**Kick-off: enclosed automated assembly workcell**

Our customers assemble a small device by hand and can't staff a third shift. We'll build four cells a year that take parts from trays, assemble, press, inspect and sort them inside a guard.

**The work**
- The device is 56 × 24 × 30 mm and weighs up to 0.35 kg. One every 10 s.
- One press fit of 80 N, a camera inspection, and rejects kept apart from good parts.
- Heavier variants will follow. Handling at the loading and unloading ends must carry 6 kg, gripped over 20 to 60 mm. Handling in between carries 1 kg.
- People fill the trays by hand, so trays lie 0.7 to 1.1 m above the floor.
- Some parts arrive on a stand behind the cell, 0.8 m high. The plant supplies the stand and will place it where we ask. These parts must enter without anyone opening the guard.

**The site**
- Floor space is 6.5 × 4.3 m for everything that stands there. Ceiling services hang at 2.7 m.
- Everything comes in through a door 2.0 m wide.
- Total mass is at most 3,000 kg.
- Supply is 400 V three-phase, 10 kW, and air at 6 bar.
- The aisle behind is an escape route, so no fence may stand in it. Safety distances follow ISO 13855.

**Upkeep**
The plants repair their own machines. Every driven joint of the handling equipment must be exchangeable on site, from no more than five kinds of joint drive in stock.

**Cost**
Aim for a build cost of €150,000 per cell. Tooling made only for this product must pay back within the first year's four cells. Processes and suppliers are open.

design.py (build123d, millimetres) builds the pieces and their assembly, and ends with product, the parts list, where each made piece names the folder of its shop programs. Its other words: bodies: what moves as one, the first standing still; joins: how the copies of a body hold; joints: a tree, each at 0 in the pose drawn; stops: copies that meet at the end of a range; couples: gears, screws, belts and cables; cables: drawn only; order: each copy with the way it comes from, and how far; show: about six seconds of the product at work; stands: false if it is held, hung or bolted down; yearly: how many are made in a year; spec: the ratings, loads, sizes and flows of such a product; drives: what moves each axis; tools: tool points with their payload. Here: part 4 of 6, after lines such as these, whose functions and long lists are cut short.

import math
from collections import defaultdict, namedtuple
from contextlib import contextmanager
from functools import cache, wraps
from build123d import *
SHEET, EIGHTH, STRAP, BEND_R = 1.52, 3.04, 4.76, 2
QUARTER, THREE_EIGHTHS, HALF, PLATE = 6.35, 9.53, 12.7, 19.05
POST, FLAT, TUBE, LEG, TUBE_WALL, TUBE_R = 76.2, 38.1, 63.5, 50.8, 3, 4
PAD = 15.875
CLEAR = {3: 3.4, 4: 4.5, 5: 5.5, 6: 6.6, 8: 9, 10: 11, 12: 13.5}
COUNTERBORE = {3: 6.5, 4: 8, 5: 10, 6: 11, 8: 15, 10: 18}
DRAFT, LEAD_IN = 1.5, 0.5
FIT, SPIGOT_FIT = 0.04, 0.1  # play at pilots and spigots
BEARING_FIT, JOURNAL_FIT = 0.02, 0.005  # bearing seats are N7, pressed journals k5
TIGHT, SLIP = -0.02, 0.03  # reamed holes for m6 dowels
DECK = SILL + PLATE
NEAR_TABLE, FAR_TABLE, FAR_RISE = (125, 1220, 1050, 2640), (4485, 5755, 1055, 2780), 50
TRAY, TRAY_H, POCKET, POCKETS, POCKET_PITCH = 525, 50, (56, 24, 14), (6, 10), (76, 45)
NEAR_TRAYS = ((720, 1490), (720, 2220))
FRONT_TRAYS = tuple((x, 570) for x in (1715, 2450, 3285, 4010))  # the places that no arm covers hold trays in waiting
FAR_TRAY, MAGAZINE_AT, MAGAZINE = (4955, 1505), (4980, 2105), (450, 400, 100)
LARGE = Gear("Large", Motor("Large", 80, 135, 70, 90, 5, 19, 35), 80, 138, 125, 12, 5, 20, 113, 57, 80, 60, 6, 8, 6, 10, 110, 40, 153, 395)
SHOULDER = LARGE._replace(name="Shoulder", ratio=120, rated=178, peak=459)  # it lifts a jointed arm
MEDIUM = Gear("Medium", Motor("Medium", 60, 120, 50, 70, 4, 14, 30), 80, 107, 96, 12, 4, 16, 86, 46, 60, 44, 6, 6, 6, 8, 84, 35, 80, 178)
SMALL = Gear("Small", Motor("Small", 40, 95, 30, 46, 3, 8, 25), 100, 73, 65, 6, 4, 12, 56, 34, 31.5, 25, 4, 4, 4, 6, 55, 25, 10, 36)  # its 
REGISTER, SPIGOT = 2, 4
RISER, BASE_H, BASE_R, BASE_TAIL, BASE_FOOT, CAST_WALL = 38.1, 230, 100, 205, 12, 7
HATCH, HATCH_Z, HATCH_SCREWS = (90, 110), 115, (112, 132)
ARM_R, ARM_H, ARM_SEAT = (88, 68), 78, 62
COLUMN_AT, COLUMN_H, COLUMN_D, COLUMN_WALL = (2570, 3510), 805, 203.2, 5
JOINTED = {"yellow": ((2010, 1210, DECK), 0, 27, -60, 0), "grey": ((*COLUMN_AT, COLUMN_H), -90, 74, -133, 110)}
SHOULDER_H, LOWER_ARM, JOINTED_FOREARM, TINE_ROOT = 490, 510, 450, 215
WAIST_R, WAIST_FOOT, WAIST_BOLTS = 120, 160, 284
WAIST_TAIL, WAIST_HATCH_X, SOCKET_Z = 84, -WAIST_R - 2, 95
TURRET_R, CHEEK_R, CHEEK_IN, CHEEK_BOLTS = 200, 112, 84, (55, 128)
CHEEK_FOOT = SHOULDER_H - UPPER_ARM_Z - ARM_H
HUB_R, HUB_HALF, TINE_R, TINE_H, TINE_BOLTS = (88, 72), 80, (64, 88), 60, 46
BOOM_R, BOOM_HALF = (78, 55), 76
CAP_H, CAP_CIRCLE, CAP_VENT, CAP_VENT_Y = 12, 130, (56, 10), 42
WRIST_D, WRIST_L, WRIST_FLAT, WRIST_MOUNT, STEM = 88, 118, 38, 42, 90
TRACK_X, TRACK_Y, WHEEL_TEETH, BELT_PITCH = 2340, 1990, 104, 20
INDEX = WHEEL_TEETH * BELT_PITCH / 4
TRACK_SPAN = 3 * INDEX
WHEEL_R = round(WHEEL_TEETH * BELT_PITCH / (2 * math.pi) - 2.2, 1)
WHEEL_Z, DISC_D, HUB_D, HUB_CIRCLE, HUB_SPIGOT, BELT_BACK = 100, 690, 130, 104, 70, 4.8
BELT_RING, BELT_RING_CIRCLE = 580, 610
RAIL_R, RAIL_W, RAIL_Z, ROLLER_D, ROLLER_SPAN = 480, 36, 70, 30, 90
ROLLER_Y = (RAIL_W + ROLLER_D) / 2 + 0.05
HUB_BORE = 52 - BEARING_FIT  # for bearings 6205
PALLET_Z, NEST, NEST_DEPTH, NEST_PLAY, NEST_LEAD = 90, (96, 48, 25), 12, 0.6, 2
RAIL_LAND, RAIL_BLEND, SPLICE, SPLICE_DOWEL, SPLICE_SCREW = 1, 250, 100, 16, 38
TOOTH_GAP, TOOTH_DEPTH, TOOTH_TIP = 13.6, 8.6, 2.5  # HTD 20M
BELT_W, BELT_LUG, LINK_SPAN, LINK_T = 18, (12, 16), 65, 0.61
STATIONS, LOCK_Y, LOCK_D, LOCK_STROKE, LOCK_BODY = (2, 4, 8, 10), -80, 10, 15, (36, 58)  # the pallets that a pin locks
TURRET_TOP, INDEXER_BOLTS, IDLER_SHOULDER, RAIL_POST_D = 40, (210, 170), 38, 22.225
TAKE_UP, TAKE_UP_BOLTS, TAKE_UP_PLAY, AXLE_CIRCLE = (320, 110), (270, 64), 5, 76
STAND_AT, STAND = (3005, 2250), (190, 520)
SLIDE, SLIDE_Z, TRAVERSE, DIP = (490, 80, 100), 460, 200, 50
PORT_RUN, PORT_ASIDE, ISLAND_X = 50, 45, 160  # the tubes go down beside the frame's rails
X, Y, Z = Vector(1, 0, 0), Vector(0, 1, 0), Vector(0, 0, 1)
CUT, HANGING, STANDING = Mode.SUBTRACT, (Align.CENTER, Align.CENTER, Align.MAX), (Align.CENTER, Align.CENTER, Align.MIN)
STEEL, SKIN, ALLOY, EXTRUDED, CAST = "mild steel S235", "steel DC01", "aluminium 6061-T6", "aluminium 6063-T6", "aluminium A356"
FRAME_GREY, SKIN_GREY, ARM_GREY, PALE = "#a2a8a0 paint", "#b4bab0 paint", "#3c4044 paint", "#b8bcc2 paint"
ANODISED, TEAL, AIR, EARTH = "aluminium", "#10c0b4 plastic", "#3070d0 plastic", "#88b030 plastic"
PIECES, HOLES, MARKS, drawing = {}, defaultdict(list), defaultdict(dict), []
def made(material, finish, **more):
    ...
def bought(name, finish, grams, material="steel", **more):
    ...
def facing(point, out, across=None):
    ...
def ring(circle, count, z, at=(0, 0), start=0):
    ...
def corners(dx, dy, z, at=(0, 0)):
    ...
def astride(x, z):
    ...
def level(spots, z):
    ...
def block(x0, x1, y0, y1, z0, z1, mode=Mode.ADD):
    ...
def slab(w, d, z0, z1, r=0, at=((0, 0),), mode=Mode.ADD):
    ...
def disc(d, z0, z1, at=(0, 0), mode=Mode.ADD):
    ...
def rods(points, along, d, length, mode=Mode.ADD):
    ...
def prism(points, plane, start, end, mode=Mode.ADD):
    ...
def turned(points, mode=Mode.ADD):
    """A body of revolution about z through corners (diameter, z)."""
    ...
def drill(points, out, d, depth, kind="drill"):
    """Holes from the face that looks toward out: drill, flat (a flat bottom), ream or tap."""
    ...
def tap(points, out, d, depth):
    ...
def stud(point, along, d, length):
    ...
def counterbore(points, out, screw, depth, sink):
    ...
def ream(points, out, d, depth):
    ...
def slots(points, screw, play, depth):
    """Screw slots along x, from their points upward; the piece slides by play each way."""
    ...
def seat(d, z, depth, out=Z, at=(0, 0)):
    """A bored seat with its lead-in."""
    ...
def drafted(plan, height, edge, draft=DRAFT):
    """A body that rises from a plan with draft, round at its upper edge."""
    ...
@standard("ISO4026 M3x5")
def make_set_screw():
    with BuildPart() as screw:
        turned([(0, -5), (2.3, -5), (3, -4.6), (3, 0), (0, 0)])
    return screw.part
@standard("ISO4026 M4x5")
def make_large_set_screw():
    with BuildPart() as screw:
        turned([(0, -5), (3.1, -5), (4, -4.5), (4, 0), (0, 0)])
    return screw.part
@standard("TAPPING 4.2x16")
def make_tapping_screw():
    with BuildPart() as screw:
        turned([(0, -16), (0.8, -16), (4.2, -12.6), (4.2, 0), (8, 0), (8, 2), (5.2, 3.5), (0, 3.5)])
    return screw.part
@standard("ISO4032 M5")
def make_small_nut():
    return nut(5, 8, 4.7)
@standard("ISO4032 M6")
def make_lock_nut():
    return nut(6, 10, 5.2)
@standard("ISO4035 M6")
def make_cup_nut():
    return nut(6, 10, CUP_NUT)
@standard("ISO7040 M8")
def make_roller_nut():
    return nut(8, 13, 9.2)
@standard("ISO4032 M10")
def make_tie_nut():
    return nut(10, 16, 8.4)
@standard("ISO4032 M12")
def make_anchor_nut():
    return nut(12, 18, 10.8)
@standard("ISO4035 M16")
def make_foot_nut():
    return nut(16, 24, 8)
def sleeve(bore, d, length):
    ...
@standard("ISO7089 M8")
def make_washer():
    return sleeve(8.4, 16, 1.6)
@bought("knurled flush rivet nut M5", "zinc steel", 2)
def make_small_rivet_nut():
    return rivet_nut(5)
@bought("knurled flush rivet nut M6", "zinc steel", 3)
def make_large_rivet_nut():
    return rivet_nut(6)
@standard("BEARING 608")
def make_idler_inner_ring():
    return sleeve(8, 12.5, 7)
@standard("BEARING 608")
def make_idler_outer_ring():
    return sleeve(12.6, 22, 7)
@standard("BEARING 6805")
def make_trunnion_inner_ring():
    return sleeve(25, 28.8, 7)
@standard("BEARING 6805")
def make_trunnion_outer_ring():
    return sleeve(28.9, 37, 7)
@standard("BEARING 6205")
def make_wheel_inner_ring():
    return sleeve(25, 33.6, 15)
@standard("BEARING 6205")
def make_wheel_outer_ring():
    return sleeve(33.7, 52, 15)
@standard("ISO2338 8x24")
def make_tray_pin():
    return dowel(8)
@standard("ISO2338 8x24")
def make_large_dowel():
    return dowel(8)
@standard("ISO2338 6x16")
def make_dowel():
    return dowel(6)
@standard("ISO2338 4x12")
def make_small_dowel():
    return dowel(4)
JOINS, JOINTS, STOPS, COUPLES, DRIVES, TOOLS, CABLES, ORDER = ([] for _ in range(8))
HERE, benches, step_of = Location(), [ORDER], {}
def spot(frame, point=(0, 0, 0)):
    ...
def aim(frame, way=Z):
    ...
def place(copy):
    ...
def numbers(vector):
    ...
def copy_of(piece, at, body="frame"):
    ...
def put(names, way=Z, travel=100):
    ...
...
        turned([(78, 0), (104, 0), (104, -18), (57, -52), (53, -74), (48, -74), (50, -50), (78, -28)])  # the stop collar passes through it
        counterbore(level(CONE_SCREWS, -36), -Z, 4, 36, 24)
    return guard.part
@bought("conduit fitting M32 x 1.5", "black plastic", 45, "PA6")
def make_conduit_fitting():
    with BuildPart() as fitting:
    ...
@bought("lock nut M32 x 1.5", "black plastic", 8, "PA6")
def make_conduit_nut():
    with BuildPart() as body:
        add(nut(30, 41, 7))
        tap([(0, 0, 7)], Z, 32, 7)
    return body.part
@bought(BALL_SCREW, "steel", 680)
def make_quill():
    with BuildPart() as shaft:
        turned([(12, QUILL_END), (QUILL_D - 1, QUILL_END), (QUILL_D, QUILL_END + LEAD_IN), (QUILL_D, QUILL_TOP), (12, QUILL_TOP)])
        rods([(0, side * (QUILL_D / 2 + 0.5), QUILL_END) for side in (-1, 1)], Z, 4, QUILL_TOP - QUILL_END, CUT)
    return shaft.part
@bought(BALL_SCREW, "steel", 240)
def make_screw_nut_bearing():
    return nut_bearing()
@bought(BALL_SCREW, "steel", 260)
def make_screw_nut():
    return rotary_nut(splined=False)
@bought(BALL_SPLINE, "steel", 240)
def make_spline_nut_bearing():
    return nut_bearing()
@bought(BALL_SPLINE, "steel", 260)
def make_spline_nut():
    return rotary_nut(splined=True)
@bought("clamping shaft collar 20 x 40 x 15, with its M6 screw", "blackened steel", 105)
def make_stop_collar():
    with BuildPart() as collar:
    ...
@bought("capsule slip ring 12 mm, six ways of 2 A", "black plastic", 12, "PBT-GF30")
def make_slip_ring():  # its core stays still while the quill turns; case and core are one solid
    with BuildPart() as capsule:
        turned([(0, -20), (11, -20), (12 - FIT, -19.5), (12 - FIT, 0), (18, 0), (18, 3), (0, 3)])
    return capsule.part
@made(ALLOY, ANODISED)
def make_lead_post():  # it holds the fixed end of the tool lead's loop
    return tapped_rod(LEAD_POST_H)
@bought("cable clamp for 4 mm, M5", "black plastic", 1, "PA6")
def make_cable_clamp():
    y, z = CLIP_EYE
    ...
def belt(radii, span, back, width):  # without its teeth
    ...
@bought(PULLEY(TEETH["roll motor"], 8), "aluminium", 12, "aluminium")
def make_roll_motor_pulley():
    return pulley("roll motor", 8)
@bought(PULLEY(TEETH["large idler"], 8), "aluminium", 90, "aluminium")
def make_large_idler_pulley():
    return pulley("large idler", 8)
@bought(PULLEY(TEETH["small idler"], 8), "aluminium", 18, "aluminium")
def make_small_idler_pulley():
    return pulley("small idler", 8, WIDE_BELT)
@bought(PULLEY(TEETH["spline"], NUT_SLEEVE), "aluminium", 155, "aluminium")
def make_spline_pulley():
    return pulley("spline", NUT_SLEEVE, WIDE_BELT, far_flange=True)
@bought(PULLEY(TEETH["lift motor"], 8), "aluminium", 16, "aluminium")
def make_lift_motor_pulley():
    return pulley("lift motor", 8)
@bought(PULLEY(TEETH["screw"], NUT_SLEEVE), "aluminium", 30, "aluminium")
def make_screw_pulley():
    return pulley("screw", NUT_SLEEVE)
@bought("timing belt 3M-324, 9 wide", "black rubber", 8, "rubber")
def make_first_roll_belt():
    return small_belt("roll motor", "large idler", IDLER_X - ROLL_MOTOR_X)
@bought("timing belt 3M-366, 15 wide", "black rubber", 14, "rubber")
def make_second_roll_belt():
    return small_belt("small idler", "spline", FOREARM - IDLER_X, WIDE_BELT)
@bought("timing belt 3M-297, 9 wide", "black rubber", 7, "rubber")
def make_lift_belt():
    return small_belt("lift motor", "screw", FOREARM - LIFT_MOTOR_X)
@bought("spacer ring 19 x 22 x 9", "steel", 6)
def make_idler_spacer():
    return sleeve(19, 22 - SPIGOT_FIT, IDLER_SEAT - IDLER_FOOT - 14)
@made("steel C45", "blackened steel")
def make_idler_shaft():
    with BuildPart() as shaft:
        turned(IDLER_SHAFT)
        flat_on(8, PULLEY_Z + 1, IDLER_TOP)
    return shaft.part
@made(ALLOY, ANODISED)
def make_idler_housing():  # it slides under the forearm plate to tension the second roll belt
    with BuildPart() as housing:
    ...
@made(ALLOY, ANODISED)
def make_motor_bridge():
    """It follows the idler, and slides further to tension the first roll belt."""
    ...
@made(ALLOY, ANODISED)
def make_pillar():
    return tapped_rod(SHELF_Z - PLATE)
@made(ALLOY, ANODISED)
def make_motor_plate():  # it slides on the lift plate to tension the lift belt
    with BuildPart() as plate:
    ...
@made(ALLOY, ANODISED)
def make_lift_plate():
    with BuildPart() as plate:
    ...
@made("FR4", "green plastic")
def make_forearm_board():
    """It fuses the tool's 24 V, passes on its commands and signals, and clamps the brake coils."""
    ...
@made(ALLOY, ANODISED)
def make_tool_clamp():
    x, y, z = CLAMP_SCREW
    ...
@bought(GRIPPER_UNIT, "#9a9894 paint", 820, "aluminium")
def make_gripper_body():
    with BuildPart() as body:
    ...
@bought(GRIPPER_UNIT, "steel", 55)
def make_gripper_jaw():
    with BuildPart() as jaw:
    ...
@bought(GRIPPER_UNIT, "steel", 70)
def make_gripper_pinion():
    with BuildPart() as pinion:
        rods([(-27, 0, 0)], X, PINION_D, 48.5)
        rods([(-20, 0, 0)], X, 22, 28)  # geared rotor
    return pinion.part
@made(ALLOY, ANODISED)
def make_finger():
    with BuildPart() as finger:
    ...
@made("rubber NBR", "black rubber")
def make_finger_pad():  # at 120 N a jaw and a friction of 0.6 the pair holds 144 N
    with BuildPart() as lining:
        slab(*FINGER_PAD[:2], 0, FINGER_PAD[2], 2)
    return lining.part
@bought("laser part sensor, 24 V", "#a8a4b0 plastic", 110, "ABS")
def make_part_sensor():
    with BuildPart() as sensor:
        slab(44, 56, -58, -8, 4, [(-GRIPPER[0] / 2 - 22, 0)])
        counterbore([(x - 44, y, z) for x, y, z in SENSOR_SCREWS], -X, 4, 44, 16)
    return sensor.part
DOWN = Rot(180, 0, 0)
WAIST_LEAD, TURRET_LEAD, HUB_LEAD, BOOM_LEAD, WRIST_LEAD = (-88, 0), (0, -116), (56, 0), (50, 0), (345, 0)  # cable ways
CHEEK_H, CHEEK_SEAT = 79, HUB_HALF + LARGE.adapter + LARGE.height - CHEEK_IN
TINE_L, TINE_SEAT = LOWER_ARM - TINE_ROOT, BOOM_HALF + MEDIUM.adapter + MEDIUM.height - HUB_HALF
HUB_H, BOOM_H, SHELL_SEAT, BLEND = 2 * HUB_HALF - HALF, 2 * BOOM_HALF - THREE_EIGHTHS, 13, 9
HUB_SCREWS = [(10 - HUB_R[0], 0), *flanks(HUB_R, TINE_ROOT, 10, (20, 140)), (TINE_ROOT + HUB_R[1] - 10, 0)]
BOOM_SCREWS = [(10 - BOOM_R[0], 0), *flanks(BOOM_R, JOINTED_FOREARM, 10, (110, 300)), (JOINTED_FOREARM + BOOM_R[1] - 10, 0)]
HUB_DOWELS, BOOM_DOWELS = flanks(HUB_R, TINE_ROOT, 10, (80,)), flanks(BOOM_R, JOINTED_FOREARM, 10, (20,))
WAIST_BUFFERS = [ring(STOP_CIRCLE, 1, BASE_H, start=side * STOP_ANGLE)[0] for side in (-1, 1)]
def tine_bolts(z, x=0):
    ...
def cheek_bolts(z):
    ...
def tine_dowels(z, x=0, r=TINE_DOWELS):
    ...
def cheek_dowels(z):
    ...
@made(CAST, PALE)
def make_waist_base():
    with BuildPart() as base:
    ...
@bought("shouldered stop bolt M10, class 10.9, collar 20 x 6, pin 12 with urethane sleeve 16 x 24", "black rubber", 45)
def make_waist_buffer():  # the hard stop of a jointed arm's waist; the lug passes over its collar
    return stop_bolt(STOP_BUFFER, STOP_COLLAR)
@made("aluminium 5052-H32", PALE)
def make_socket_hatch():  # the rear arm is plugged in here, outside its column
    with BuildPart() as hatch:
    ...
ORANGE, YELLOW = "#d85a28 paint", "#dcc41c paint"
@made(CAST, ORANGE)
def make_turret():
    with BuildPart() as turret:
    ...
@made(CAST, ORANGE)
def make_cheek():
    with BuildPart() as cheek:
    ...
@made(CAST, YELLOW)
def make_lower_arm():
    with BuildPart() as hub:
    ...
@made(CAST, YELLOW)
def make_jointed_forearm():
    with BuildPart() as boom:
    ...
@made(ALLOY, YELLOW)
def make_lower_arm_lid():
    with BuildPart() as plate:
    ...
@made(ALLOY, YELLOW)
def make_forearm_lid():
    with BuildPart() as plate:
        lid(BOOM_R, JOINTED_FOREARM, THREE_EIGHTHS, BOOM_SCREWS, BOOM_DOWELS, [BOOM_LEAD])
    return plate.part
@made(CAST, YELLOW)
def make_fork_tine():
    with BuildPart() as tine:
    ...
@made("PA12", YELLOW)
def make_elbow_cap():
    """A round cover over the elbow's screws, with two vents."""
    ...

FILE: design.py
for name, colour in (("Turret", "Blue"), ("Cheek", "Blue"), ("Lower arm", "Grey"), ("Lower arm lid", "Grey"), ("Fork tine", "Grey"), ("Elbow cap", "Grey"), ("Jointed forearm", "Grey"), ("Forearm lid", "Grey")):
    PIECES[f"{colour} {name.lower()}"] = {**PIECES[name], "finish": "#3c5a9c paint" if colour == "Blue" else PALE}


def trunnion_section(g):
    length, d = g.adapter + g.height, g.out - FIT
    return [(0, 0), (d - 1, 0), (d, LEAD_IN), (d, 14), (28.5, 14), (28.5, length), (25 + JOURNAL_FIT, length), (25 + JOURNAL_FIT, length + 7 - LEAD_IN), (24, length + 7), (0, length + 7)]


def trunnion(g):
    """It mirrors the reducer's output flange on the link's other side."""
    with BuildPart() as pin:
        turned(trunnion_section(g))
        tap(output_ring(g, 0), -Z, g.out_screw, 14)
    return pin.part


@made("steel C45", "blackened steel")
def make_shoulder_trunnion():
    return trunnion(LARGE)


@made("steel C45", "blackened steel")
def make_elbow_trunnion():
    return trunnion(MEDIUM)


WRIST_SECTION = [(SMALL.bore + 1, 0), (WRIST_D - 4, 0), (WRIST_D, -2), (WRIST_D, 3 - WRIST_L), (WRIST_D - 6, -WRIST_L), (SMALL.bore + 1, -WRIST_L), (SMALL.bore + 1, -25), (SMALL.bore, -24), (SMALL.bore, -LEAD_IN)]
WRIST_FACE = facing((-WRIST_FLAT, 0, -WRIST_MOUNT), X, Z)  # where the reducer before it bears
WRIST_GRIP, CAP_LEAD = 9, (20, 0)


@made(ALLOY, ANODISED)
def make_wrist_housing():
    with BuildPart() as housing:
        turned(WRIST_SECTION)
        tap(ring(SMALL.circle, SMALL.count, 0), Z, SMALL.screw, 10)
        tap(ring(SMALL.circle, 2, -WRIST_L, start=90), -Z, 4, 10)
        block(-WRIST_D, -WRIST_FLAT - REGISTER, -WRIST_D, WRIST_D, -WRIST_L, 0, CUT)
        seat(SMALL.out, -WRIST_MOUNT, REGISTER, -X, (-WRIST_FLAT - REGISTER, 0))
        ream([spot(WRIST_FACE, p) for p in output_dowel(SMALL, 0)], -X, SMALL.dowel + SLIP, 15)
        drill([spot(WRIST_FACE, p) for p in output_ring(SMALL, 0)], -X, CLEAR[4], WRIST_GRIP)
        drill([spot(WRIST_FACE, p) for p in output_ring(SMALL, WRIST_FLAT + WRIST_D / 2)], X, 8, WRIST_FLAT + WRIST_D / 2 - WRIST_GRIP, "flat")  # the driver's way in
    return housing.part


@made("aluminium 5052-H32", "black anodised aluminium")
def make_wrist_cap():
    with BuildPart() as cap:
        disc(2 * WRIST_FLAT - 1, -SHEET, 0)
        drill([(*CAP_LEAD, 0)], Z, 12, SHEET)
        block(CAP_LEAD[0], WRIST_FLAT, -3, 3, -SHEET, 0, CUT)  # the lead goes in from the side, once it is plugged in
        drill(ring(SMALL.circle, 2, 0, start=90), Z, CLEAR[4], SHEET)
    return cap.part


STEM_SECTION = [(0, -REGISTER), (40, -REGISTER), (40, 8), (14, 8), (14, STEM - 31), (12, STEM - 30), (0, STEM - 30)]


@made(ALLOY, ANODISED)
def make_suction_stem():
    with BuildPart() as stem:
        turned(STEM_SECTION)
        output_seat(SMALL, 0, 8, -Z)  # ISO 9409-1-25-4-M4
        tap([(0, 0, STEM - 30)], Z, 6, 14)
    return stem.part


@bought("oval suction cup 54 x 22 with side port and check valve, M6", "black rubber", 32, "brass")
def make_suction_cup():  # at 80 kPa its lip holds 76 N
    with BuildPart() as cup:
        disc(13, 0, 19)
        for mode, sections in ((Mode.ADD, ((46, 14, 18), (54, 22, 30))), (CUT, ((42, 10, 24), (52, 20, 30)))):
            for length, width, z in sections:
                with BuildSketch(Plane.XY.offset(z)):
                    SlotOverall(length, width)
            loft(mode=mode)
        disc(3, 8, 25, mode=CUT)
        stud((0, 0, 0), -Z, 6, 12)
    return cup.part

def grommet(hole, length):
    with BuildPart() as bush:
        turned([(hole - 4, -length), (hole, -length), (hole + 0.5, 1 - length), (hole + 0.5, 0), (hole + 5, 0), (hole + 4, 1.5), (hole - 4, 1.5)])
    return bush.part


@bought("split push-in cable grommet for a 22 mm hole", "black rubber", 3, "rubber EPDM")
def make_grommet():
    return grommet(22, 7)


@bought("split push-in cable grommet for a 12 mm hole", "black rubber", 1, "rubber EPDM")
def make_small_grommet():
    return grommet(12, 4)


def fit_grommet(host, at, body="frame", piece="Grommet"):
    join("press", fit(piece, at, aim(at), 30, body), host)


COLUMN_FOOT = 480
ANCHORS = corners(COLUMN_FOOT - 80, COLUMN_FOOT - 80, PLATE)


@bought("wedge anchor M12 x 120", "zinc steel", 30)
def make_floor_anchor():  # only what stands above the concrete
    with BuildPart() as anchor:
        stud((0, 0, 0), Z, 12, 34)
    return anchor.part


@made(STEEL, PALE)
def make_column_foot():
    with BuildPart() as plate:
        slab(COLUMN_FOOT, COLUMN_FOOT, 0, PLATE, 40)
        drill(ANCHORS, Z, CLEAR[12], PLATE)
    return plate.part


@made(STEEL, PALE)
def make_column():
    with BuildPart() as pipe:
        turned([(COLUMN_D - 2 * COLUMN_WALL, 0), (COLUMN_D, 0), (COLUMN_D, COLUMN_H - 2 * PLATE), (COLUMN_D - 2 * COLUMN_WALL, COLUMN_H - 2 * PLATE)])
        drill([(0, -COLUMN_D / 2, 45)], -Y, 6, 8)  # vent for welding
    return pipe.part


@made(STEEL, PALE)
def make_column_head():
    with BuildPart() as plate:
        disc(2 * WAIST_FOOT, -PLATE, 0)
        tap(ring(WAIST_BOLTS, 4, 0, start=45), Z, 10, PLATE)
    return plate.part


def build_column():
    at = Pos(*COLUMN_AT, 0)
    with aside("column"):
        foot = fit("Column foot", at)
        join("weld", fit("Column", at * Pos(0, 0, PLATE)), foot, fit("Column head", at * Pos(0, 0, COLUMN_H) * Rot(0, 0, JOINTED["grey"][1])))
    put([copy_of("Floor anchor", at * Pos(p)) for p in level(ANCHORS, 0)], Z, 140)
    put([copy_of("Anchor nut", at * Pos(p)) for p in ANCHORS], Z, 40)


def close_link(body, casting, piece, thickness, lid_screws, lid_dowels, leads, trunnion_piece, parent, angle):
    """Dowels and lid on a link's rim; bearing and trunnion are pressed into the lid on the bench."""
    at = place(casting)
    dowels(6, casting, at, level(lid_dowels, 0), -Z, body)
    g = LARGE if trunnion_piece == "Shoulder trunnion" else MEDIUM
    with aside(f"{body} lid", aim(at, -Z), 60):
        plate = fit(piece, at, body=body)
        outer, inner = unit({"Trunnion outer ring": body, "Trunnion inner ring": parent}, at * Pos(0, 0, -thickness), aim(at, -Z), 40)
        for way in level(leads, -thickness):
            fit_grommet(plate, at * facing(way, -Z), body)
        pin = fit(trunnion_piece, at * Pos(0, 0, -thickness - g.adapter - g.height) * Rot(0, 0, angle), aim(at, -Z), 40, parent)
    screws(5, 16, at, level(lid_screws, 5.5 - thickness), -Z, body)
    join("press", outer, plate)
    join("press", inner, pin)
    return plate

def build_jointed(name, foot, heading, lean, bend, droop):
    waist, shoulder, elbow, *wrists = (f"{name} {part}" for part in ("waist", "shoulder", "elbow", "wrist pitch", "wrist yaw", "tool roll"))

    def painted(piece):
        return piece if name == "yellow" else next(other for other in PIECES if other in (f"Blue {piece.lower()}", f"Grey {piece.lower()}"))

    base = Pos(foot) * Rot(0, 0, heading)
    turret = base * Pos(0, 0, SHOULDER_H - CHEEK_FOOT - ARM_H)
    hub = base * Pos(0, 0, SHOULDER_H) * Rot(-90, 0, 0) * Rot(0, 0, -lean)
    boom = hub * Pos(LOWER_ARM, 0, 0) * Rot(0, 0, -bend)
    joint(waist, "hinge", "frame", turret * Pos(0, 0, ARM_SEAT - 10), limits=(-150, 150))
    joint(shoulder, "hinge", waist, hub, -Z, (-15 - lean, 150 - lean))
    joint(elbow, "hinge", shoulder, boom, -Z, (-135 - bend, 135 - bend))
    if name == "yellow":
        fit_socket(name, base)
        deck_holes(base, ring(WAIST_BOLTS, 4, 0, start=45), 10)
    fit_grommet(fit("Waist base", base), base * Pos(*WAIST_LEAD, BASE_H - 3))
    screws(10, 30, base, ring(WAIST_BOLTS, 4, BASE_FOOT, start=45))
    put([copy_of("Waist buffer", base * Pos(p)) for p in WAIST_BUFFERS])
    joint_drive(waist, LARGE, base * Pos(0, 0, BASE_H) * Rot(0, 0, 180), "frame", waist, 3000, 180)
    window = base * facing((WAIST_HATCH_X, 0, HATCH_Z), -X, Y)
    if name == "yellow":
        fit("Base hatch", window, aim(window), 30)
        screws(4, 10, base, hatch_screws(WAIST_HATCH_X - SHEET), -X, button=True)
    else:
        inlet = base * facing((WAIST_HATCH_X, 0, SOCKET_Z), X, Z)
        with aside("socket hatch", aim(window), 40):
            hatch = fit("Socket hatch", window)
            fit_socket(name, inlet, on_deck=False)
        mark(hatch, inlet, [(0, 0, 0)], Z, SOCKET_HOLE, QUARTER)
        mark(hatch, inlet, level(SOCKET_SCREWS, 0), Z, 4, QUARTER, "tap")
        screws(4, 16, base, hatch_screws(WAIST_HATCH_X - QUARTER), -X)
    with aside(f"{name} turret"):
        table = fit(painted("Turret"), turret, body=waist)
        fit_grommet(table, turret * facing((*TURRET_LEAD, ARM_H - 10), -Z), waist)
        dowels(6, table, turret, cheek_dowels(ARM_H), Z, waist)
    screws(8, 30, turret, output_ring(LARGE, ARM_H), Z, waist)
    with aside(f"{name} lower arm", Z, 200):
        root = fit(painted("Lower arm"), hub * Pos(0, 0, HUB_HALF - HUB_H), body=shoulder)
        joint_drive(shoulder, SHOULDER, hub * Pos(0, 0, HUB_HALF), shoulder, waist, 4500, lean + 90)
        cover = close_link(shoulder, root, painted("Lower arm lid"), HALF, HUB_SCREWS, HUB_DOWELS, [HUB_LEAD, (TINE_ROOT, 0)], "Shoulder trunnion", waist, lean + 90)
        for turn, host in ((HERE, root), (DOWN, cover)):
            tine = hub * turn * Pos(TINE_ROOT, 0, HUB_HALF)
            dowels(6, host, tine, tine_dowels(0), Z, shoulder)
            fit(painted("Fork tine"), tine, aim(tine), body=shoulder)
            screws(8, 60, tine, tine_bolts(TINE_H - 12), Z, shoulder)
            if turn is HERE:
                with aside(f"{name} forearm", aim(hub, -Z), 250):
                    rim = boom * Pos(0, 0, BOOM_HALF - BOOM_H)
                    forearm = fit(painted("Jointed forearm"), rim, body=elbow)
                    fit_grommet(forearm, rim * Pos(*WRIST_LEAD, BOOM_H - 5), elbow)
                    joint_drive(elbow, MEDIUM, boom * Pos(0, 0, BOOM_HALF), elbow, shoulder, 3000, bend)
                    close_link(elbow, forearm, painted("Forearm lid"), THREE_EIGHTHS, BOOM_SCREWS, BOOM_DOWELS, [BOOM_LEAD], "Elbow trunnion", shoulder, bend)
            screws(6, 25, tine, output_ring(MEDIUM, TINE_H + 2, (TINE_L, 0)), Z, shoulder)
            fit(painted("Elbow cap"), tine * Pos(TINE_L, 0, TINE_H), aim(tine), 30, shoulder)
            screws(4, 12, tine, ring(CAP_CIRCLE, 3, TINE_H + CAP_H / 2, (TINE_L, 0)), Z, shoulder)
        for out in (Y, -Y):
            cheek = base * facing(Z * SHOULDER_H + out * CHEEK_IN, out, -Z)
            with aside(f"{name} {'left' if out == Y else 'right'} cheek", aim(cheek)):
                fit_grommet(fit(painted("Cheek"), cheek, body=waist), cheek * facing((CHEEK_FOOT - 17, 0, -TURRET_LEAD[1] - CHEEK_IN), -X), waist)
            screws(8, 30, cheek, output_ring(LARGE, CHEEK_H), Z, waist)
    for k, out in enumerate((-Y, Y)):
        step = step_of[screws(8, 30, turret, cheek_bolts(ARM_H - 14)[k::2], -Z, waist, room=80)[0]][1]
        step["path"] = [numbers(Vector(step.pop("from")) * step.pop("travel")), numbers(aim(base, out * 120))]  # in under the turret's rim
    at, carrier, housings = boom * Pos(JOINTED_FOREARM, 0, BOOM_HALF) * Rot(0, 0, 180), elbow, []
    for wrist, angle in zip(wrists, (lean + bend + droop + 180, -90, 0)):
        joint(wrist, "hinge", carrier, at * Pos(0, 0, SMALL.height - 5), limits=(-170, 170))
        joint_drive(wrist, SMALL, at, carrier, wrist, 5000, angle)
        if housings:
            cap = fit("Wrist cap", at * Pos(0, 0, -WRIST_L), aim(at, -Z), 30, carrier)
            fit_grommet(cap, at * facing((*CAP_LEAD, -WRIST_L - SHEET), -Z), carrier, "Small grommet")
            screws(4, 8, at, ring(SMALL.circle, 2, -WRIST_L - SHEET, start=90), -Z, carrier, button=True)
        face = at * Pos(0, 0, SMALL.adapter + SMALL.height) * Rot(0, 0, angle)
        if wrist == wrists[-1]:
            stem = fit("Suction stem", face, aim(face), 40, wrist)
            screws(4, 16, face, output_ring(SMALL, 8), Z, wrist)
            fit("Suction cup", face * Pos(0, 0, STEM - 30), aim(face), 30, wrist)
            TOOLS.append({"on": stem, "at": numbers(spot(face, (0, 0, STEM))), "payload_kg": 1})
        else:
            at, carrier = face * WRIST_FACE.inverse(), wrist
            fit("Wrist housing", at, aim(face), 60, wrist)
            screws(4, 20, face, output_ring(SMALL, WRIST_GRIP), Z, wrist, room=90)
            housings.append(at)

    socket, x = BASE_H - SPIGOT - LARGE.motor.length, WAIST_HATCH_X + SOCKET_TOP
    if name == "yellow":
        to_motor, to_top = [(8, 0, SOCKET_TOP), (8, 0, 55)], [(-8, 0, SOCKET_TOP), (-8, 0, 42), (*WAIST_LEAD, 50)]
    else:
        to_motor, to_top = [(x, 0, SOCKET_Z - 8), (x + 20, 0, SOCKET_Z - 8)], [(x, 0, SOCKET_Z + 6), (-66, 0, SOCKET_Z + 6), (-66, 0, 165), (*WAIST_LEAD, 200)]
    cable(7, ("frame", base, *to_motor, (-45, 0, socket - 28), (-45, 0, socket)))
    # The loom holds the upper motors' leads and the vacuum hose. It is tied at each grommet, and lies in a slack loop at each joint
    z, y = BASE_H + 35, TURRET_LEAD[1]
    cable(12, ("frame", base, *to_top, (*WAIST_LEAD, z), (-135, 0, z), (-105, 85, z), (-60, 150, z)),
          (waist, base, (-165, 70, z), (-155, -80, z), (-70, -150, z), (0, y, z), (0, y, SHOULDER_H - 130), (85, y, SHOULDER_H - 65), (92, y, SHOULDER_H + 10)),
          (shoulder, hub, (*HUB_LEAD, y), (*HUB_LEAD, -25), (120, 0, -25)))
    cable(7, (shoulder, hub, (120, 0, -25), (150, 25, -25), (120, 50, -40), (80, 25, -48), (46, 7, -48)))
    cable(10, (shoulder, hub, (120, 0, -25), (TINE_ROOT, 0, -25), (TINE_ROOT, 0, -112), (290, 50, -112), (360, -60, -112), (430, 68, -112)), (elbow, boom, (*BOOM_LEAD, -112), (*BOOM_LEAD, -10), (130, 0, -10)))
    cable(6, (elbow, boom, (130, 0, -10), (160, 20, -15), (130, 40, -30), (75, 22, -37), (35, 7, -37)))
    cable(5, (elbow, boom, (130, 0, -10), (300, 0, -12), (JOINTED_FOREARM - 0.58 * SMALL.motor.frame, 0, -12)))
    x, tail, plug = WRIST_LEAD[0], (*CAP_LEAD, -WRIST_L - 45), (21, 0, -SPIGOT - SMALL.motor.length)
    # Round the wrist the leads and the hose are coiled; they are drawn straight
    cable(5, (elbow, boom, (130, 4, -10), (x, 4, 10), (x, 4, BOOM_HALF + 22), (x - 70, 40, BOOM_HALF + 35)), (wrists[0], housings[0], tail, plug))
    for d, dx, y, end, finish in ((5, 0, -4, (wrists[1], housings[1], tail, plug), "black rubber"), (4, 5, 0, (wrists[2], face, (0, -80, STEM - 20), (0, -6.5, STEM - 20)), AIR)):
        cable(d, (elbow, boom, (130, y, -10), (x + dx, y, 5), (x + dx, y, BOOM_HALF + 170)), (wrists[0], housings[0], (90 - dx, 0, -WRIST_MOUNT), (90 - dx, -20 * y, 78)), end, finish=finish)


# ---------------------------------------------------------------- ring track, trays and stations

INDEXER, GEARMOTOR = "cam index gearbox 110, four stops, oil bath, with dwell sensor", "worm gear motor with brake, 0.37 kW, 230 V three-phase, 20:1"
CAM_AT, GEARMOTOR_SCREWS = (-110, -110, -PLATE - 100), (70, 156)
CAM_D, CAM_SHOULDER, HOLLOW_SHAFT, SHAFT_WAY = 25, 32, (12, 92), 36


def gearmotor_screws(y):
    return [(CAM_AT[0] + x, CAM_AT[1] + y, CAM_AT[2] + z) for x, z, _ in corners(*GEARMOTOR_SCREWS, 0)]


@bought(INDEXER, "#70787c paint", 42000, "cast iron")
def make_indexer_housing():
    with BuildPart() as housing:
        slab(320, 220, -PLATE - 190, -PLATE, 16, [(-30, 0)])
        disc(150, -PLATE, 12)
        turned([(0, -150.05), (140.1, -150.05), (140.1, -89.95), (90.06, -89.95), (90.06, 12), (0, 12)], CUT)
        rods([CAM_AT], Y, CAM_D + 0.06, 205, CUT)
        rods([Vector(CAM_AT) + Y * 59.95], Y, 80.1, 100.1, CUT)
        tap(corners(*INDEXER_BOLTS, -PLATE), Z, 10, 25)
        tap(gearmotor_screws(0), -Y, 8, 18)
    return housing.part


@bought(INDEXER, "steel", 12000)
def make_indexer_turret():
    with BuildPart() as turret:
        turned([(0, -150), (140, -150), (140, -90), (90, -90), (90, 14), (HUB_D, 14), (HUB_D, TURRET_TOP), (HUB_BORE - FIT, TURRET_TOP), (HUB_BORE - FIT, TURRET_TOP + 4), (0, TURRET_TOP + 4)])
        tap(ring(HUB_CIRCLE, 6, TURRET_TOP), Z, 8, 20)
    return turret.part


@bought(INDEXER, "steel", 4500)
def make_indexer_cam():
    shoulder, end = HOLLOW_SHAFT[0], HOLLOW_SHAFT[1] - 2
    with BuildPart() as cam:
        turned([(0, -200), (CAM_D, -200), (CAM_D, end - LEAD_IN), (CAM_D - 2 * LEAD_IN, end), (0, end)])
        disc(79, -160, -60)
        disc(CAM_SHOULDER, 1, shoulder)
        flat_on(CAM_D, shoulder, end)
        tap([(0, 0, end)], Z, 8, 19)  # centre hole DIN 332 D
    return cam.part


@bought(GEARMOTOR, "#3c5a9c paint", 9500, "aluminium")
def make_gearmotor():
    with BuildPart() as case:
        slab(96, GEARMOTOR_SCREWS[1] + 20, 0, 10, 10)
        slab(90, 110, 10, 120, 10, [(0, -10)])
        rods([(-45, -35, 75)], -X, 50, 35)
        rods([(-80, -35, 75)], -X, 125, 210)
        block(-200, -120, 10, 62, 35, 115)  # terminal box
        disc(SHAFT_WAY, 0, 120, mode=CUT)  # the hollow shaft is open at both ends
        disc(60.06, HOLLOW_SHAFT[0] - 0.05, HOLLOW_SHAFT[1] + 0.05, mode=CUT)
        drill(corners(*GEARMOTOR_SCREWS, 10), Z, CLEAR[8], 10)
    return case.part


@bought(GEARMOTOR, "steel", 1400)
def make_gearmotor_sleeve():
    with BuildPart() as wheel:
        disc(60, *HOLLOW_SHAFT)
        disc(CAM_D + FIT, *HOLLOW_SHAFT, mode=CUT)
        flat_on(CAM_D, *HOLLOW_SHAFT, Mode.ADD, FIT / 2)  # it drives by a key, drawn as a flat
    return wheel.part


def hub_top():
    return [(HUB_D, WHEEL_Z), (HUB_SPIGOT - FIT, WHEEL_Z), (HUB_SPIGOT - FIT, WHEEL_Z + 6 - LEAD_IN), (HUB_SPIGOT - 1, WHEEL_Z + 6), (53, WHEEL_Z + 6), (HUB_BORE, WHEEL_Z + 6 - LEAD_IN)]


DRIVE_HUB = [(HUB_BORE, TURRET_TOP + LEAD_IN), (53, TURRET_TOP), (HUB_D, TURRET_TOP), *hub_top()]
IDLER_HUB = [(HUB_BORE, WHEEL_Z - 15), (45, WHEEL_Z - 15), (45, IDLER_SHOULDER + 15), (HUB_BORE, IDLER_SHOULDER + 15), (HUB_BORE, IDLER_SHOULDER + LEAD_IN), (53, IDLER_SHOULDER), (HUB_D, IDLER_SHOULDER), *hub_top()]
AXLE = [(0, HALF), (100, HALF), (100, HALF + 12), (32, HALF + 12), (32, IDLER_SHOULDER), (25 - BEARING_FIT, IDLER_SHOULDER), (25 - BEARING_FIT, WHEEL_Z - 1), (24, WHEEL_Z - LEAD_IN), (0, WHEEL_Z - LEAD_IN)]
JACK_X, JACK_Z, JACK_BOLTS = TAKE_UP[0] / 2 + 15, 7, [(0, y, PLATE) for y in (-16, 16)]


@made(ALLOY, ANODISED)
def make_drive_hub():
    with BuildPart() as hub:
        turned(DRIVE_HUB)
        drill(ring(HUB_CIRCLE, 6, WHEEL_Z), Z, CLEAR[8], WHEEL_Z - TURRET_TOP)
    return hub.part


@made(ALLOY, ANODISED)
def make_idler_hub():
    with BuildPart() as hub:
        turned(IDLER_HUB)
        tap(ring(HUB_CIRCLE, 6, WHEEL_Z), Z, 8, 20)
    return hub.part


@made("steel C45", "blackened steel")
def make_idler_axle():
    with BuildPart() as axle:
        turned(AXLE)
        tap(ring(AXLE_CIRCLE, 4, HALF), -Z, 6, 12)
        tap([(0, 0, WHEEL_Z - LEAD_IN)], Z, 8, 20)
    return axle.part


@bought("ground steel ring IR 25 x 30 x 32", "steel", 53)
def make_bearing_spacer():  # the axle's screw clamps both inner rings through it
    return sleeve(25, 30, 32)


@made(ALLOY, ANODISED)
def make_take_up_plate():  # it slides the idler to tension the belt
    with BuildPart() as plate:
        slab(*TAKE_UP, 0, HALF, 6)
        slots(corners(*TAKE_UP_BOLTS, 0), 8, TAKE_UP_PLAY, HALF)
        counterbore(ring(AXLE_CIRCLE, 4, 0), -Z, 6, HALF, 6.5)
    return plate.part


@made(ALLOY, ANODISED)
def make_jack_block():
    with BuildPart() as body:
        slab(PLATE, 50, 0, PLATE)
        drill(JACK_BOLTS, Z, CLEAR[6], PLATE)
        tap([(PLATE / 2, 0, JACK_Z)], X, 6, PLATE)
    return body.part


@bought("shaft end washer 32 x 9 x 4", "blackened steel", 22)
def make_axle_washer():
    return sleeve(9, 32, 4)


@made(ALLOY, ANODISED)
def make_track_wheel():
    with BuildPart() as wheel:
        with BuildSketch() as plan:
            Circle(WHEEL_R)
            with PolarLocations(WHEEL_R - TOOTH_DEPTH + TOOTH_GAP / 2, WHEEL_TEETH):
                Circle(TOOTH_GAP / 2, mode=CUT)
            fillet(plan.vertices(), TOOTH_TIP)  # each gap flares to its mouth
            with PolarLocations(195, 6, 30):
                Circle(80, mode=CUT)
        extrude(amount=PLATE)
        seat(HUB_SPIGOT, 0, PLATE, -Z)
        drill(ring(HUB_CIRCLE, 6, 0), -Z, CLEAR[8], PLATE)
        tap(ring(BELT_RING_CIRCLE, 6, 0), -Z, 5, PLATE)
    return wheel.part


@made("aluminium 5052-H32", ANODISED)
def make_belt_ring():  # the belt's lower flange
    with BuildPart() as flange:
        turned([(BELT_RING, -SHEET), (DISC_D, -SHEET), (DISC_D, 0), (BELT_RING, 0)])
        drill(ring(BELT_RING_CIRCLE, 6, 0), Z, CLEAR[5], SHEET)
    return flange.part


@made("aluminium 5052-H32", "#d4dae6 paint")
def make_track_disc():
    with BuildPart() as plate:
        disc(DISC_D, 0, QUARTER)
        drill(ring(HUB_CIRCLE, 6, QUARTER), Z, CLEAR[8], QUARTER)
        drill([(0, 0, QUARTER)], Z, 30, QUARTER)
    return plate.part


TRACK_BELT = "timing belt 20M-5200, 18 wide, with ten welded pallet lugs with M5 inserts"


@bought(TRACK_BELT, "black rubber", 1050, "TPU")
def make_track_belt():
    return belt((WHEEL_R, WHEEL_R), TRACK_SPAN, BELT_BACK, BELT_W)


@bought(TRACK_BELT, "black rubber", 5, "TPU")
def make_belt_lug():  # welded to the belt's back, it travels with the pallet that it drives
    with BuildPart() as lug:
        block(-BELT_LUG[0] / 2, BELT_LUG[0] / 2, 0, BELT_LUG[1], 0, BELT_W)
        tap([(0, BELT_LUG[1], BELT_W / 2)], Y, 5, 12)
    return lug.part


STRAIGHT_POSTS = [(TRACK_SPAN * k / 5, 0) for k in range(1, 5)]
CURVE_POSTS = [p[:2] for p in ring(2 * RAIL_R, 10, 0, start=-54)[:4]]
RING_GUIDE = "ring guide {}, vee rail 36 x 12.7, hardened and ground, ends matched".format


def vee_rail(plan):
    """A rail with a 90 degree vee on each edge."""
    blank = extrude(plan, HALF, dir=Z)
    chamfer(blank.edges().filter_by(Axis.Z, reverse=True), (HALF - RAIL_LAND) / 2)


@bought(RING_GUIDE("straight 1560"), "steel", 4650)
def make_straight_rail():
    with BuildSketch() as plan:
        with Locations((TRACK_SPAN / 2, 0)):
            Rectangle(TRACK_SPAN + 40, RAIL_W)
    with BuildPart() as rail:
        vee_rail(plan.sketch)
        block(0.02, TRACK_SPAN - 0.02, -RAIL_W, RAIL_W, -1, HALF + 1, Mode.INTERSECT)
        counterbore(level([(SPLICE_SCREW, 0), *STRAIGHT_POSTS, (TRACK_SPAN - SPLICE_SCREW, 0)], HALF), Z, 8, HALF, 8)
        ream([(x, 0, HALF) for x in (SPLICE_DOWEL, TRACK_SPAN - SPLICE_DOWEL)], Z, 8 + SLIP, HALF)
    return rail.part


@bought(RING_GUIDE("half circle R480"), "steel", 4800)
def make_curved_rail():
    """It widens gently from its ends, so that a pallet's three rollers bear in the turn too."""
    inner, edge = RAIL_R - RAIL_W / 2, RAIL_R + RAIL_W / 2
    outer = math.hypot(RAIL_R + ROLLER_Y, ROLLER_SPAN / 2) - ROLLER_D / 2 - 0.05
    run = math.sqrt(outer**2 - edge**2)
    with BuildSketch() as plan:
        with BuildLine():
            Polyline((0, -inner), (-20, -inner), (-20, -edge), (run, -edge))
            ThreePointArc((run, -edge), (outer, 0), (run, edge))
            Polyline((run, edge), (-20, edge), (-20, inner), (0, inner))
            ThreePointArc((0, inner), (inner, 0), (0, -inner))
        make_face()
        fillet(plan.vertices().group_by(Axis.X)[-1], RAIL_BLEND)
    with BuildPart() as rail:
        vee_rail(plan.sketch)
        split(bisect_by=Plane.YZ)
        counterbore(level([(SPLICE_SCREW, -RAIL_R), *CURVE_POSTS, (SPLICE_SCREW, RAIL_R)], HALF), Z, 8, HALF, 8)
        ream([(SPLICE_DOWEL, y, HALF) for y in (-RAIL_R, RAIL_R)], Z, 8 + SLIP, HALF)
    return rail.part


@made(ALLOY, ANODISED)
def make_splice_block():  # it carries the ends of two rails, and is dowelled to both and to the deck
    with BuildPart() as body:
        slab(SPLICE, RAIL_POST_D, 0, RAIL_Z)
        drill(astride(SPLICE_SCREW, RAIL_Z), Z, CLEAR[8], RAIL_Z)
        ream(astride(SPLICE_DOWEL, RAIL_Z), Z, 8 + TIGHT, RAIL_Z)
    return body.part


@made(ALLOY, ANODISED)
def make_rail_post():
    with BuildPart() as post:
        disc(RAIL_POST_D, 0, RAIL_Z)
        drill([(0, 0, RAIL_Z)], Z, CLEAR[8], RAIL_Z)
    return post.part


@bought("vee track roller 38 on an eccentric stud M8, hardened, sealed", "steel", 120)
def make_track_roller():  # turning the stud sets the play both ways; stud, bearing and wheel are one solid
    z, rim = RAIL_Z + HALF / 2 - PALLET_Z, ROLLER_D + 8
    with BuildPart() as roller:
        turned([(0, z - 7), (rim, z - 7), (rim, z - 4 - RAIL_LAND / 2), (ROLLER_D - RAIL_LAND, z), (rim, z + 4 + RAIL_LAND / 2), (rim, z + 7), (16, z + 7), (16, 0), (0, 0)])
        disc(8 - BEARING_FIT, 0, HALF)
        stud((0, 0, HALF - 2), Z, 8, 13)
    return roller.part


ROLLERS = [(0, -ROLLER_Y, 0), (-ROLLER_SPAN / 2, ROLLER_Y, 0), (ROLLER_SPAN / 2, ROLLER_Y, 0)]
NEST_SCREWS, DOG_SCREWS = [(-38, 0), (38, 0)], (-48, -68)
BELT_Y, BELT_Z = WHEEL_R + BELT_BACK - RAIL_R, WHEEL_Z + 0.5 - PALLET_Z
LINK_Y, LINK_Z = BELT_Y + BELT_LUG[1] + LINK_T, BELT_Z + BELT_W / 2


@made(ALLOY, ANODISED)
def make_pallet():
    """x runs along the rail, y outward."""
    with BuildPart() as pallet:
        prism([(-75, 55, 8), (-75, -70, 8), (-35, -120, 8), (35, -120, 8), (75, -70, 8), (75, 55, 8)], Plane.XY, 0, HALF)
        drill(level(ROLLERS, HALF), Z, 8, HALF, "ream")
        ream([(0, LOCK_Y, HALF)], Z, 15 + TIGHT, HALF)
        tap(level(NEST_SCREWS + [(LINK_SPAN, y) for y in DOG_SCREWS], HALF), Z, 5, HALF)
    return pallet.part


@made("acetal (POM)", "#c4c8d0 plastic")
def make_nest():
    with BuildPart() as nest:
        slab(*NEST[:2], 0, NEST[2], 5)
        slab(POCKET[0] + NEST_PLAY, POCKET[1] + NEST_PLAY, NEST[2] - NEST_DEPTH, NEST[2], 5, mode=CUT)
        chamfer(nest.faces().sort_by(Axis.Z)[-1].inner_wires()[0].edges(), NEST_LEAD)
        counterbore(level(NEST_SCREWS, NEST[2]), Z, 5, NEST[2], 6)
    return nest.part


@made(ALLOY, ANODISED)
def make_belt_dog():
    with BuildPart() as dog:
        block(-PAD / 2, PAD / 2, LINK_Y, DOG_SCREWS[0] + 10, 0, PAD)
        drill([(0, y, PAD) for y in DOG_SCREWS], Z, CLEAR[5], PAD)
        tap([(0, LINK_Y, LINK_Z - HALF)], -Y, 5, 12)
    return dog.part


@made("stainless spring steel 301", "stainless steel", flexible=True)
def make_drag_link():  # the belt's lug draws the pallet by it without play; it flexes sideways as the idler is taken up
    with BuildPart() as strip:
        slab(LINK_SPAN + PAD, BELT_W, 0, LINK_T, 3, [(LINK_SPAN / 2, 0)])
        drill([(x, 0, LINK_T) for x in (0, LINK_SPAN)], Z, CLEAR[5], LINK_T)
    return strip.part


@bought("hardened bush DIN 179 A 10 x 12", "steel", 9)
def make_lock_bush():
    return sleeve(LOCK_D + 0.02, 15, 12)


LOCK, LOCK_SCREWS = "locating pin air cylinder 20 x 15, hardened taper pin 10, with two end sensors", [(k * 12.5, k * 12.5, LOCK_BODY[1]) for k in (-1, 1)]


@bought(LOCK, ANODISED, 160, "aluminium")
def make_lock_cylinder():
    width, height = LOCK_BODY
    with BuildPart() as body:
        slab(width, width, 0, height, 3)
        turned([(0, 8), (20.06, 8), (20.06, 16 + LOCK_STROKE), (LOCK_D + 0.02, 16 + LOCK_STROKE), (LOCK_D + 0.02, height), (0, height)], CUT)
        drill(LOCK_SCREWS, Z, CLEAR[5], height)
    return body.part


@bought(LOCK, "steel", 60)
def make_lock_pin():  # its taper draws in a pallet that stands up to 2 off
    top, d = PALLET_Z - 3, LOCK_D - 0.02
    with BuildPart() as pin:
        turned([(0, 8), (20, 8), (20, 16), (d, 16), (d, top - 6), (d - 4, top), (0, top)])
    return pin.part


air_ports = []


def fit_lock(name, at):
    parts = unit({"Lock cylinder": "frame", "Lock pin": name}, at)
    screws(5, 70, at, LOCK_SCREWS)
    deck_holes(at, LOCK_SCREWS, 5)
    joint(name, "slide", "frame", at * Pos(0, 0, LOCK_BODY[1] - 10), limits=(0, LOCK_STROKE))
    drive(name, parts, 100, 150, 150)
    air_port(at * Pos(0, -LOCK_BODY[0] / 2, 0))


def air_port(at):
    """A cylinder's tubes and lead leave its face at at toward -y, and go down through the deck."""
    deck_holes(Pos(X * PORT_ASIDE) * at, [(0, -PORT_RUN, 0)], 30, "flat")
    air_ports.append(at)


def build_indexer():
    at = Pos(TRACK_X + TRACK_SPAN, TRACK_Y, DECK)
    shaft = at * facing(CAM_AT, -Y, X)
    joint("track", "hinge", "frame", at, limits=(0, 90))  # it turns on without end; after this one index each pallet stands where the next stood
    joint("index cam", "hinge", "frame", shaft)
    with aside("indexer", -Z, 120):
        _, turret, cam = put([copy_of("Indexer housing", at), copy_of("Indexer turret", at, "track"), copy_of("Indexer cam", shaft, "index cam")])
        motor = unit({"Gearmotor": "frame", "Gearmotor sleeve": "index cam"}, shaft, -Y, 110)
        screws(8, 25, at, gearmotor_screws(-10), -Y)
        fit("Axle washer", shaft * Pos(0, 0, HOLLOW_SHAFT[1]), -Y, 50, "index cam")  # the hollow shaft slides on, and is clamped against the cam's shoulder
        screws(8, 20, shaft, [(0, 0, HOLLOW_SHAFT[1] + 4)], Z, "index cam")
    deck_holes(at, [(0, 0, 0)], 150.2, "flat")
    deck_holes(at, corners(*INDEXER_BOLTS, 0), CLEAR[10], "drill")
    screws(10, 40, at, corners(*INDEXER_BOLTS, 0))
    COUPLES.append({"follows": "index cam", "drive": "track", "ratio": 4, "between": [cam, turret], "unit": True})  # the mean of index and dwell
    drive("track", motor, 130, 300, 105, brake=True)


def build_track():
    build_indexer()
    idle, driven = Pos(TRACK_X, TRACK_Y, DECK), Pos(TRACK_X + TRACK_SPAN, TRACK_Y, DECK)
    joint("track idler", "hinge", "frame", idle * Pos(0, 0, WHEEL_Z / 2))
    fit("Drive hub", driven, body="track")
    with aside("take-up"):
        fit("Take up plate", idle)
        fit("Idler axle", idle)
        screws(6, 16, idle, ring(AXLE_CIRCLE, 4, 6.5), -Z)
    bolts, jack = corners(*TAKE_UP_BOLTS, HALF), idle * Pos(JACK_X, 0, 0)  # reached through the wheel's windows
    deck_holes(idle, bolts, 8)
    put([copy_of("Washer", idle * Pos(p)) for p in bolts], Z, 30)
    screws(8, 30, idle, level(bolts, HALF + 1.6))
    fit("Jack block", jack)
    deck_holes(jack, JACK_BOLTS, 6)
    screws(6, 40, jack, JACK_BOLTS)
    fit("Lock nut", jack * facing((PLATE / 2, 0, JACK_Z), X, Y), X, 30)
    screws(6, 40, idle, [(TAKE_UP[0] / 2 + 40, 0, JACK_Z)], X)
    with aside("idler hub", Z, 120):
        hub = fit("Idler hub", idle, body="track idler")
        for z, way in ((IDLER_SHOULDER, -Z), (WHEEL_Z - 15, Z)):
            outer, _ = unit({"Wheel outer ring": "track idler", "Wheel inner ring": "frame"}, idle * Pos(0, 0, z), way, 50)
            join("press", outer, hub)
            if way == -Z:
                fit("Bearing spacer", idle * Pos(0, 0, z + 15))
    fit("Axle washer", idle * Pos(0, 0, WHEEL_Z))
    screws(8, 20, idle, [(0, 0, WHEEL_Z + 4)])
    wheels = []
    for at, body in ((idle, "track idler"), (driven, "track")):
        with aside(f"{body} wheel"):
            wheels.append(fit("Track wheel", at * Pos(0, 0, WHEEL_Z), body=body))
            fit("Belt ring", at * Pos(0, 0, WHEEL_Z), -Z, body=body)
            screws(5, 10, at, ring(BELT_RING_CIRCLE, 6, WHEEL_Z - SHEET), -Z, body, button=True)
    halves = (driven, idle * Rot(0, 0, 180))
    steps = [*(Pos(k * INDEX, 0, 0) for k in (-3, -2, -1)), HERE, Rot(0, 0, 90)]
    pallets = [turn * step * Pos(0, -RAIL_R, PALLET_Z) * Rot(0, 0, 180) for turn in halves for step in steps]
    loop = copy_of("Track belt", idle * Pos(0, 0, PALLET_Z + BELT_Z))
    lugs = [copy_of("Belt lug", at * Pos(0, BELT_Y, BELT_Z), f"pallet {n}") for n, at in enumerate(pallets, 1)]
    put([loop, *lugs])
    COUPLES.append({"follows": "track idler", "drive": "track", "between": wheels, "belt": loop})
    for at, body, length in ((idle, "track idler", 40), (driven, "track", 100)):
        fit("Track disc", at * Pos(0, 0, WHEEL_Z + PLATE), body=body)
        screws(8, length, at, ring(HUB_CIRCLE, 6, WHEEL_Z + PLATE + QUARTER), Z, body)
    splices = [turn * Pos(0, y, 0) for turn in halves for y in (-RAIL_R, RAIL_R)]
    for n, at in enumerate(splices, 1):
        with aside(f"splice {n}"):
            splice = fit("Splice block", at)
            for z, out in ((0, -Z), (RAIL_Z, Z)):
                dowels(8, splice, at, astride(SPLICE_DOWEL, z), out)
        deck_holes(at, astride(SPLICE_DOWEL, 0), 8 + SLIP, "ream")
    bolts = [spot(at, p) for at in splices for p in astride(SPLICE_SCREW, RAIL_Z + HALF - 8)]
    for turn in halves:
        for piece, at, posts in (("Straight rail", turn * Pos(-TRACK_SPAN, -RAIL_R, 0), STRAIGHT_POSTS), ("Curved rail", turn, CURVE_POSTS)):
            put([copy_of("Rail post", at * Pos(x, y, 0)) for x, y in posts])
            fit(piece, at * Pos(0, 0, RAIL_Z))
            bolts += [spot(at, p) for p in level(posts, RAIL_Z + HALF - 8)]
    deck_holes(HERE, bolts, 8)
    screws(8, 90, HERE, bolts)
    for n, (at, lug) in enumerate(zip(pallets, lugs), 1):
        name, (half, k) = f"pallet {n}", divmod(n - 1, len(steps))
        if n in STATIONS:
            fit_lock(f"lock {n}", at * Pos(0, LOCK_Y, -PALLET_Z))
        for p in ROLLERS:
            fit("Track roller", at * Pos(p), aim(at, Y * math.copysign(1, p[1])), 8, name)
        with aside(f"{name} plate", Z, 60):
            join("press", fit("Pallet", at, body=name), fit("Lock bush", at * Pos(0, LOCK_Y, 0), -Z, 30, name))
        put([copy_of("Roller nut", at * Pos(p), name) for p in level(ROLLERS, HALF)], Z, 30)
        fit_nest(at * Pos(0, 0, HALF), name)
        with aside(f"{name} link", Z, 60):
            fit("Belt dog", at * Pos(LINK_SPAN, 0, HALF), body=name)
            fit("Drag link", at * facing((0, LINK_Y, LINK_Z), -Y, X), aim(at, -Y), 20, name)
            screws(5, 10, at, [(LINK_SPAN, LINK_Y - LINK_T, LINK_Z)], -Y, name, button=True)
        screws(5, 25, at, [(LINK_SPAN, y, HALF + PAD) for y in DOG_SCREWS], Z, name)
        screws(5, 10, at, [(0, LINK_Y, LINK_Z)], Y, name, button=True)
        if k < 3:  # every pallet goes all the way round; its joint is the stretch of its next index
            joint(name, "slide", "frame", at, -X, (0, INDEX))
        else:
            joint(name, "hinge", "frame", halves[half] * Pos(0, 0, RAIL_Z), limits=(0, 90))
        COUPLES.append({"follows": name, "drive": "track", "between": [wheels[1], lug] if k < 3 else [lug, wheels[1]], "belt": loop, "ratio": INDEX / 90 if k < 3 else 1})


def fit_nest(at, body):
    fit("Nest", at, Z, 60, body)
    screws(5, 30, at, level(NEST_SCREWS, NEST[2] - 6), Z, body)


TRAY_WALL, TRAY_RIM, TRAY_DRAFT = 2, 16, 6
PIN_HOLE = 8 + TIGHT
MAGAZINE_HOLES = [(32 * (i - 5.5), 33 * (j - 4.5), MAGAZINE[2]) for i in range(12) for j in range(10)]


def pin_spots(width, z=0):
    return [(side * (width - TRAY_RIM) / 2, side * 120, z) for side in (-1, 1)]


def tray_pocket(top, inset):
    """The room in one pocket, with a round lip."""
    with BuildSketch(Plane.XY.offset(top)) as mouth:
        RectangleRounded(POCKET[0] + 4 + 2 * inset, POCKET[1] + 4 + 2 * inset, 6 + inset)
    with BuildPart(mode=Mode.PRIVATE) as cell:
        slab(*POCKET_PITCH, top - POCKET[2], top)
        extrude(mouth.sketch, POCKET[2], dir=-Z, taper=TRAY_DRAFT, mode=CUT)
        fillet(cell.faces().sort_by(Axis.Z)[-1].inner_wires()[0].edges(), 4 - inset)
    with BuildPart(mode=Mode.PRIVATE) as room:
        slab(*POCKET_PITCH, top - POCKET[2], top)
        add(cell.part, mode=CUT)
    return room.part


def tray_form(w, d, height, inset, pockets):
    """A tray's outside or, with the wall as inset, its inside."""
    with BuildSketch() as plan:
        RectangleRounded(w - 2 * (TRAY_RIM + inset), d - 2 * (TRAY_RIM + inset), 22 - inset)
    with BuildPart() as form:
        add(drafted(plan.sketch, height - inset, 6 - inset, TRAY_DRAFT))
        if pockets:
            dent = tray_pocket(height - inset, inset)
            with GridLocations(*POCKET_PITCH, *POCKETS):
                add(dent, mode=CUT)
    return form.part


def formed_tray(w, d, height, pockets):
    slab(w, d, 0, TRAY_WALL)
    add(tray_form(w, d, height, 0, pockets))
    add(tray_form(w, d, height, TRAY_WALL, pockets), mode=CUT)
    drill(pin_spots(w, TRAY_WALL), Z, 8.5, TRAY_WALL)


@made("ABS", "#383a3a plastic")
def make_tray():
    with BuildPart() as tray:
        formed_tray(TRAY, TRAY, TRAY_H, pockets=True)
    return tray.part


@made("ABS", "#383a3a plastic")
def make_magazine():
    with BuildPart() as tray:
        formed_tray(*MAGAZINE, pockets=False)
        drill(MAGAZINE_HOLES, Z, 20, TRAY_WALL)
    return tray.part


@made(ALLOY, "black anodised aluminium")
def make_tray_riser():
    with BuildPart() as riser:
        slab(25.4, TRAY, 0, LEG)
        drill([(0, y, LEG) for y in (-200, 200)], Z, CLEAR[8], LEG)
        drill([(0, y, LEG) for y in (-200, 200)], Z, COUNTERBORE[8], 26, "flat")
        drill([(0, 120, LEG)], Z, PIN_HOLE, LEG, "ream")
    return riser.part


def deck_under(at):
    p = at.position
    return next(f"{name}-1" for name, (x0, x1, y0, y1) in DECKS.items() if x0 < p.X < x1 and y0 < p.Y < y1)


def lay_trays():
    far = DECK + FAR_RISE
    for piece, width, at in [*(("Tray", TRAY, Pos(x, y, DECK)) for x, y in NEAR_TRAYS + FRONT_TRAYS), ("Magazine", MAGAZINE[0], Pos(*MAGAZINE_AT, far))]:
        deck_holes(at, pin_spots(width), PIN_HOLE, "ream")
        join("press", deck_under(at), *put([copy_of("Tray pin", at * Pos(p)) for p in pin_spots(width, -14)], Z, 40))
        join("rests", fit(piece, at, Z, 40), deck_under(at))
    at, risers = Pos(*FAR_TRAY, far), []
    for turn in (0, 180):
        side = at * Rot(0, 0, turn) * Pos((TRAY - TRAY_RIM) / 2, 0, 0)
        risers.append(fit("Tray riser", side))
        bolts = [(0, y, LEG - 26) for y in (-200, 200)]
        deck_holes(side, bolts, 8)
        screws(8, 40, side, bolts)
        join("press", fit("Tray pin", side * Pos(0, 120, LEG - 14), Z, 40), risers[-1])
    join("rests", fit("Tray", at * Pos(0, 0, LEG), Z, 40), *risers)


CYLINDER, RODLESS = "guided air cylinder 20 x 50, with two end sensors", "guided rodless air cylinder 25 x 200, with buffers and end sensors"
CYLINDER_SCREWS = [(x, 40, z) for x in (-16, 16) for z in (15, 85)]
TOOL_SCREWS = [(-20, 20), (20, 20)]


@bought(CYLINDER, "#8c90a0 anodised aluminium", 620, "aluminium")
def make_cylinder_body():
    """Its back lies at y = 0, its lower end at z = 0."""
    with BuildPart() as body:
        slab(84, 40, 0, 100, 3, [(0, 20)])
        rods([(x, 20, 0) for x in (-31, 31)], Z, 12.06, 100, CUT)
        disc(10.06, 0, 20, (0, 20), CUT)
        disc(20.06, 20, 30 + DIP, (0, 20), CUT)
        drill(CYLINDER_SCREWS, Y, CLEAR[5], 40)
    return body.part

@bought(CYLINDER, "steel", 380)
def make_cylinder_rod():
    with BuildPart() as rod:
        slab(82, 34, -14, -2, 3, [(0, 20)])
        rods([(x, 20, -2) for x in (-31, 31)], Z, 12, 100)
        disc(10, -2, 20 + DIP, (0, 20))
        disc(20, 20 + DIP, 30 + DIP, (0, 20))
        tap(level(TOOL_SCREWS, -14), -Z, 5, 12)
    return rod.part


CARRIAGE_X, CARRIAGE_W, CARRIAGE_T = 75, 120, 15
SLIDE_SCREWS = [(x, 0, z) for x in (-50, 90) for z in (-30, 30)]
SLIDE_SHIFT = -20
CARRIAGE_SCREWS = [(CARRIAGE_X + x, SLIDE[1] + CARRIAGE_T, z) for x in (-28, 28) for z in (-25, 25)]


def slide_guide(play):
    back = SLIDE[1]
    return [(back + 1, -12 - play), (back - 10 + play, -12 - play), (back - 10 + play, -28 - play), (back - 35 - play, -28 - play), (back - 35 - play, 28 + play), (back - 10 + play, 28 + play), (back - 10 + play, 12 + play), (back + 1, 12 + play)]


@bought(RODLESS, YELLOW, 5200, "aluminium")
def make_slide_body():
    with BuildPart() as body:
        block(-SLIDE[0] / 2, SLIDE[0] / 2, 0, SLIDE[1], -SLIDE[2] / 2, SLIDE[2] / 2)
        chamfer(body.edges().filter_by(Axis.X), 4)
        prism(slide_guide(0.04), Plane.YZ, CARRIAGE_X - TRAVERSE - CARRIAGE_W / 2, CARRIAGE_X + CARRIAGE_W / 2, CUT)
        tap(SLIDE_SCREWS, -Y, 8, 16)
    return body.part


@bought(RODLESS, "#b8402c anodised aluminium", 900, "aluminium")
def make_slide_carriage():
    with BuildPart() as carriage:
        prism(slide_guide(0), Plane.YZ, CARRIAGE_X - CARRIAGE_W / 2, CARRIAGE_X + CARRIAGE_W / 2)
        block(CARRIAGE_X - CARRIAGE_W / 2, CARRIAGE_X + CARRIAGE_W / 2, SLIDE[1] + 0.5, SLIDE[1] + CARRIAGE_T, -45, SLIDE[2] / 2 + 8)
        tap(CARRIAGE_SCREWS, Y, 6, 14)
    return carriage.part


STAND_BOLTS, FOOT_BOLTS = [(x, PLATE / 2, 0) for x in (-70, 0, 70)], corners(150, 60, PLATE, (0, -50))


@made(ALLOY, ANODISED)
def make_stand_foot():
    with BuildPart() as foot:
        slab(STAND[0], 130, 0, PLATE, 5, [(0, -35)])
        counterbore(STAND_BOLTS, -Z, 8, PLATE, 9)
        drill(level(FOOT_BOLTS, 0), -Z, CLEAR[8], PLATE)
    return foot.part
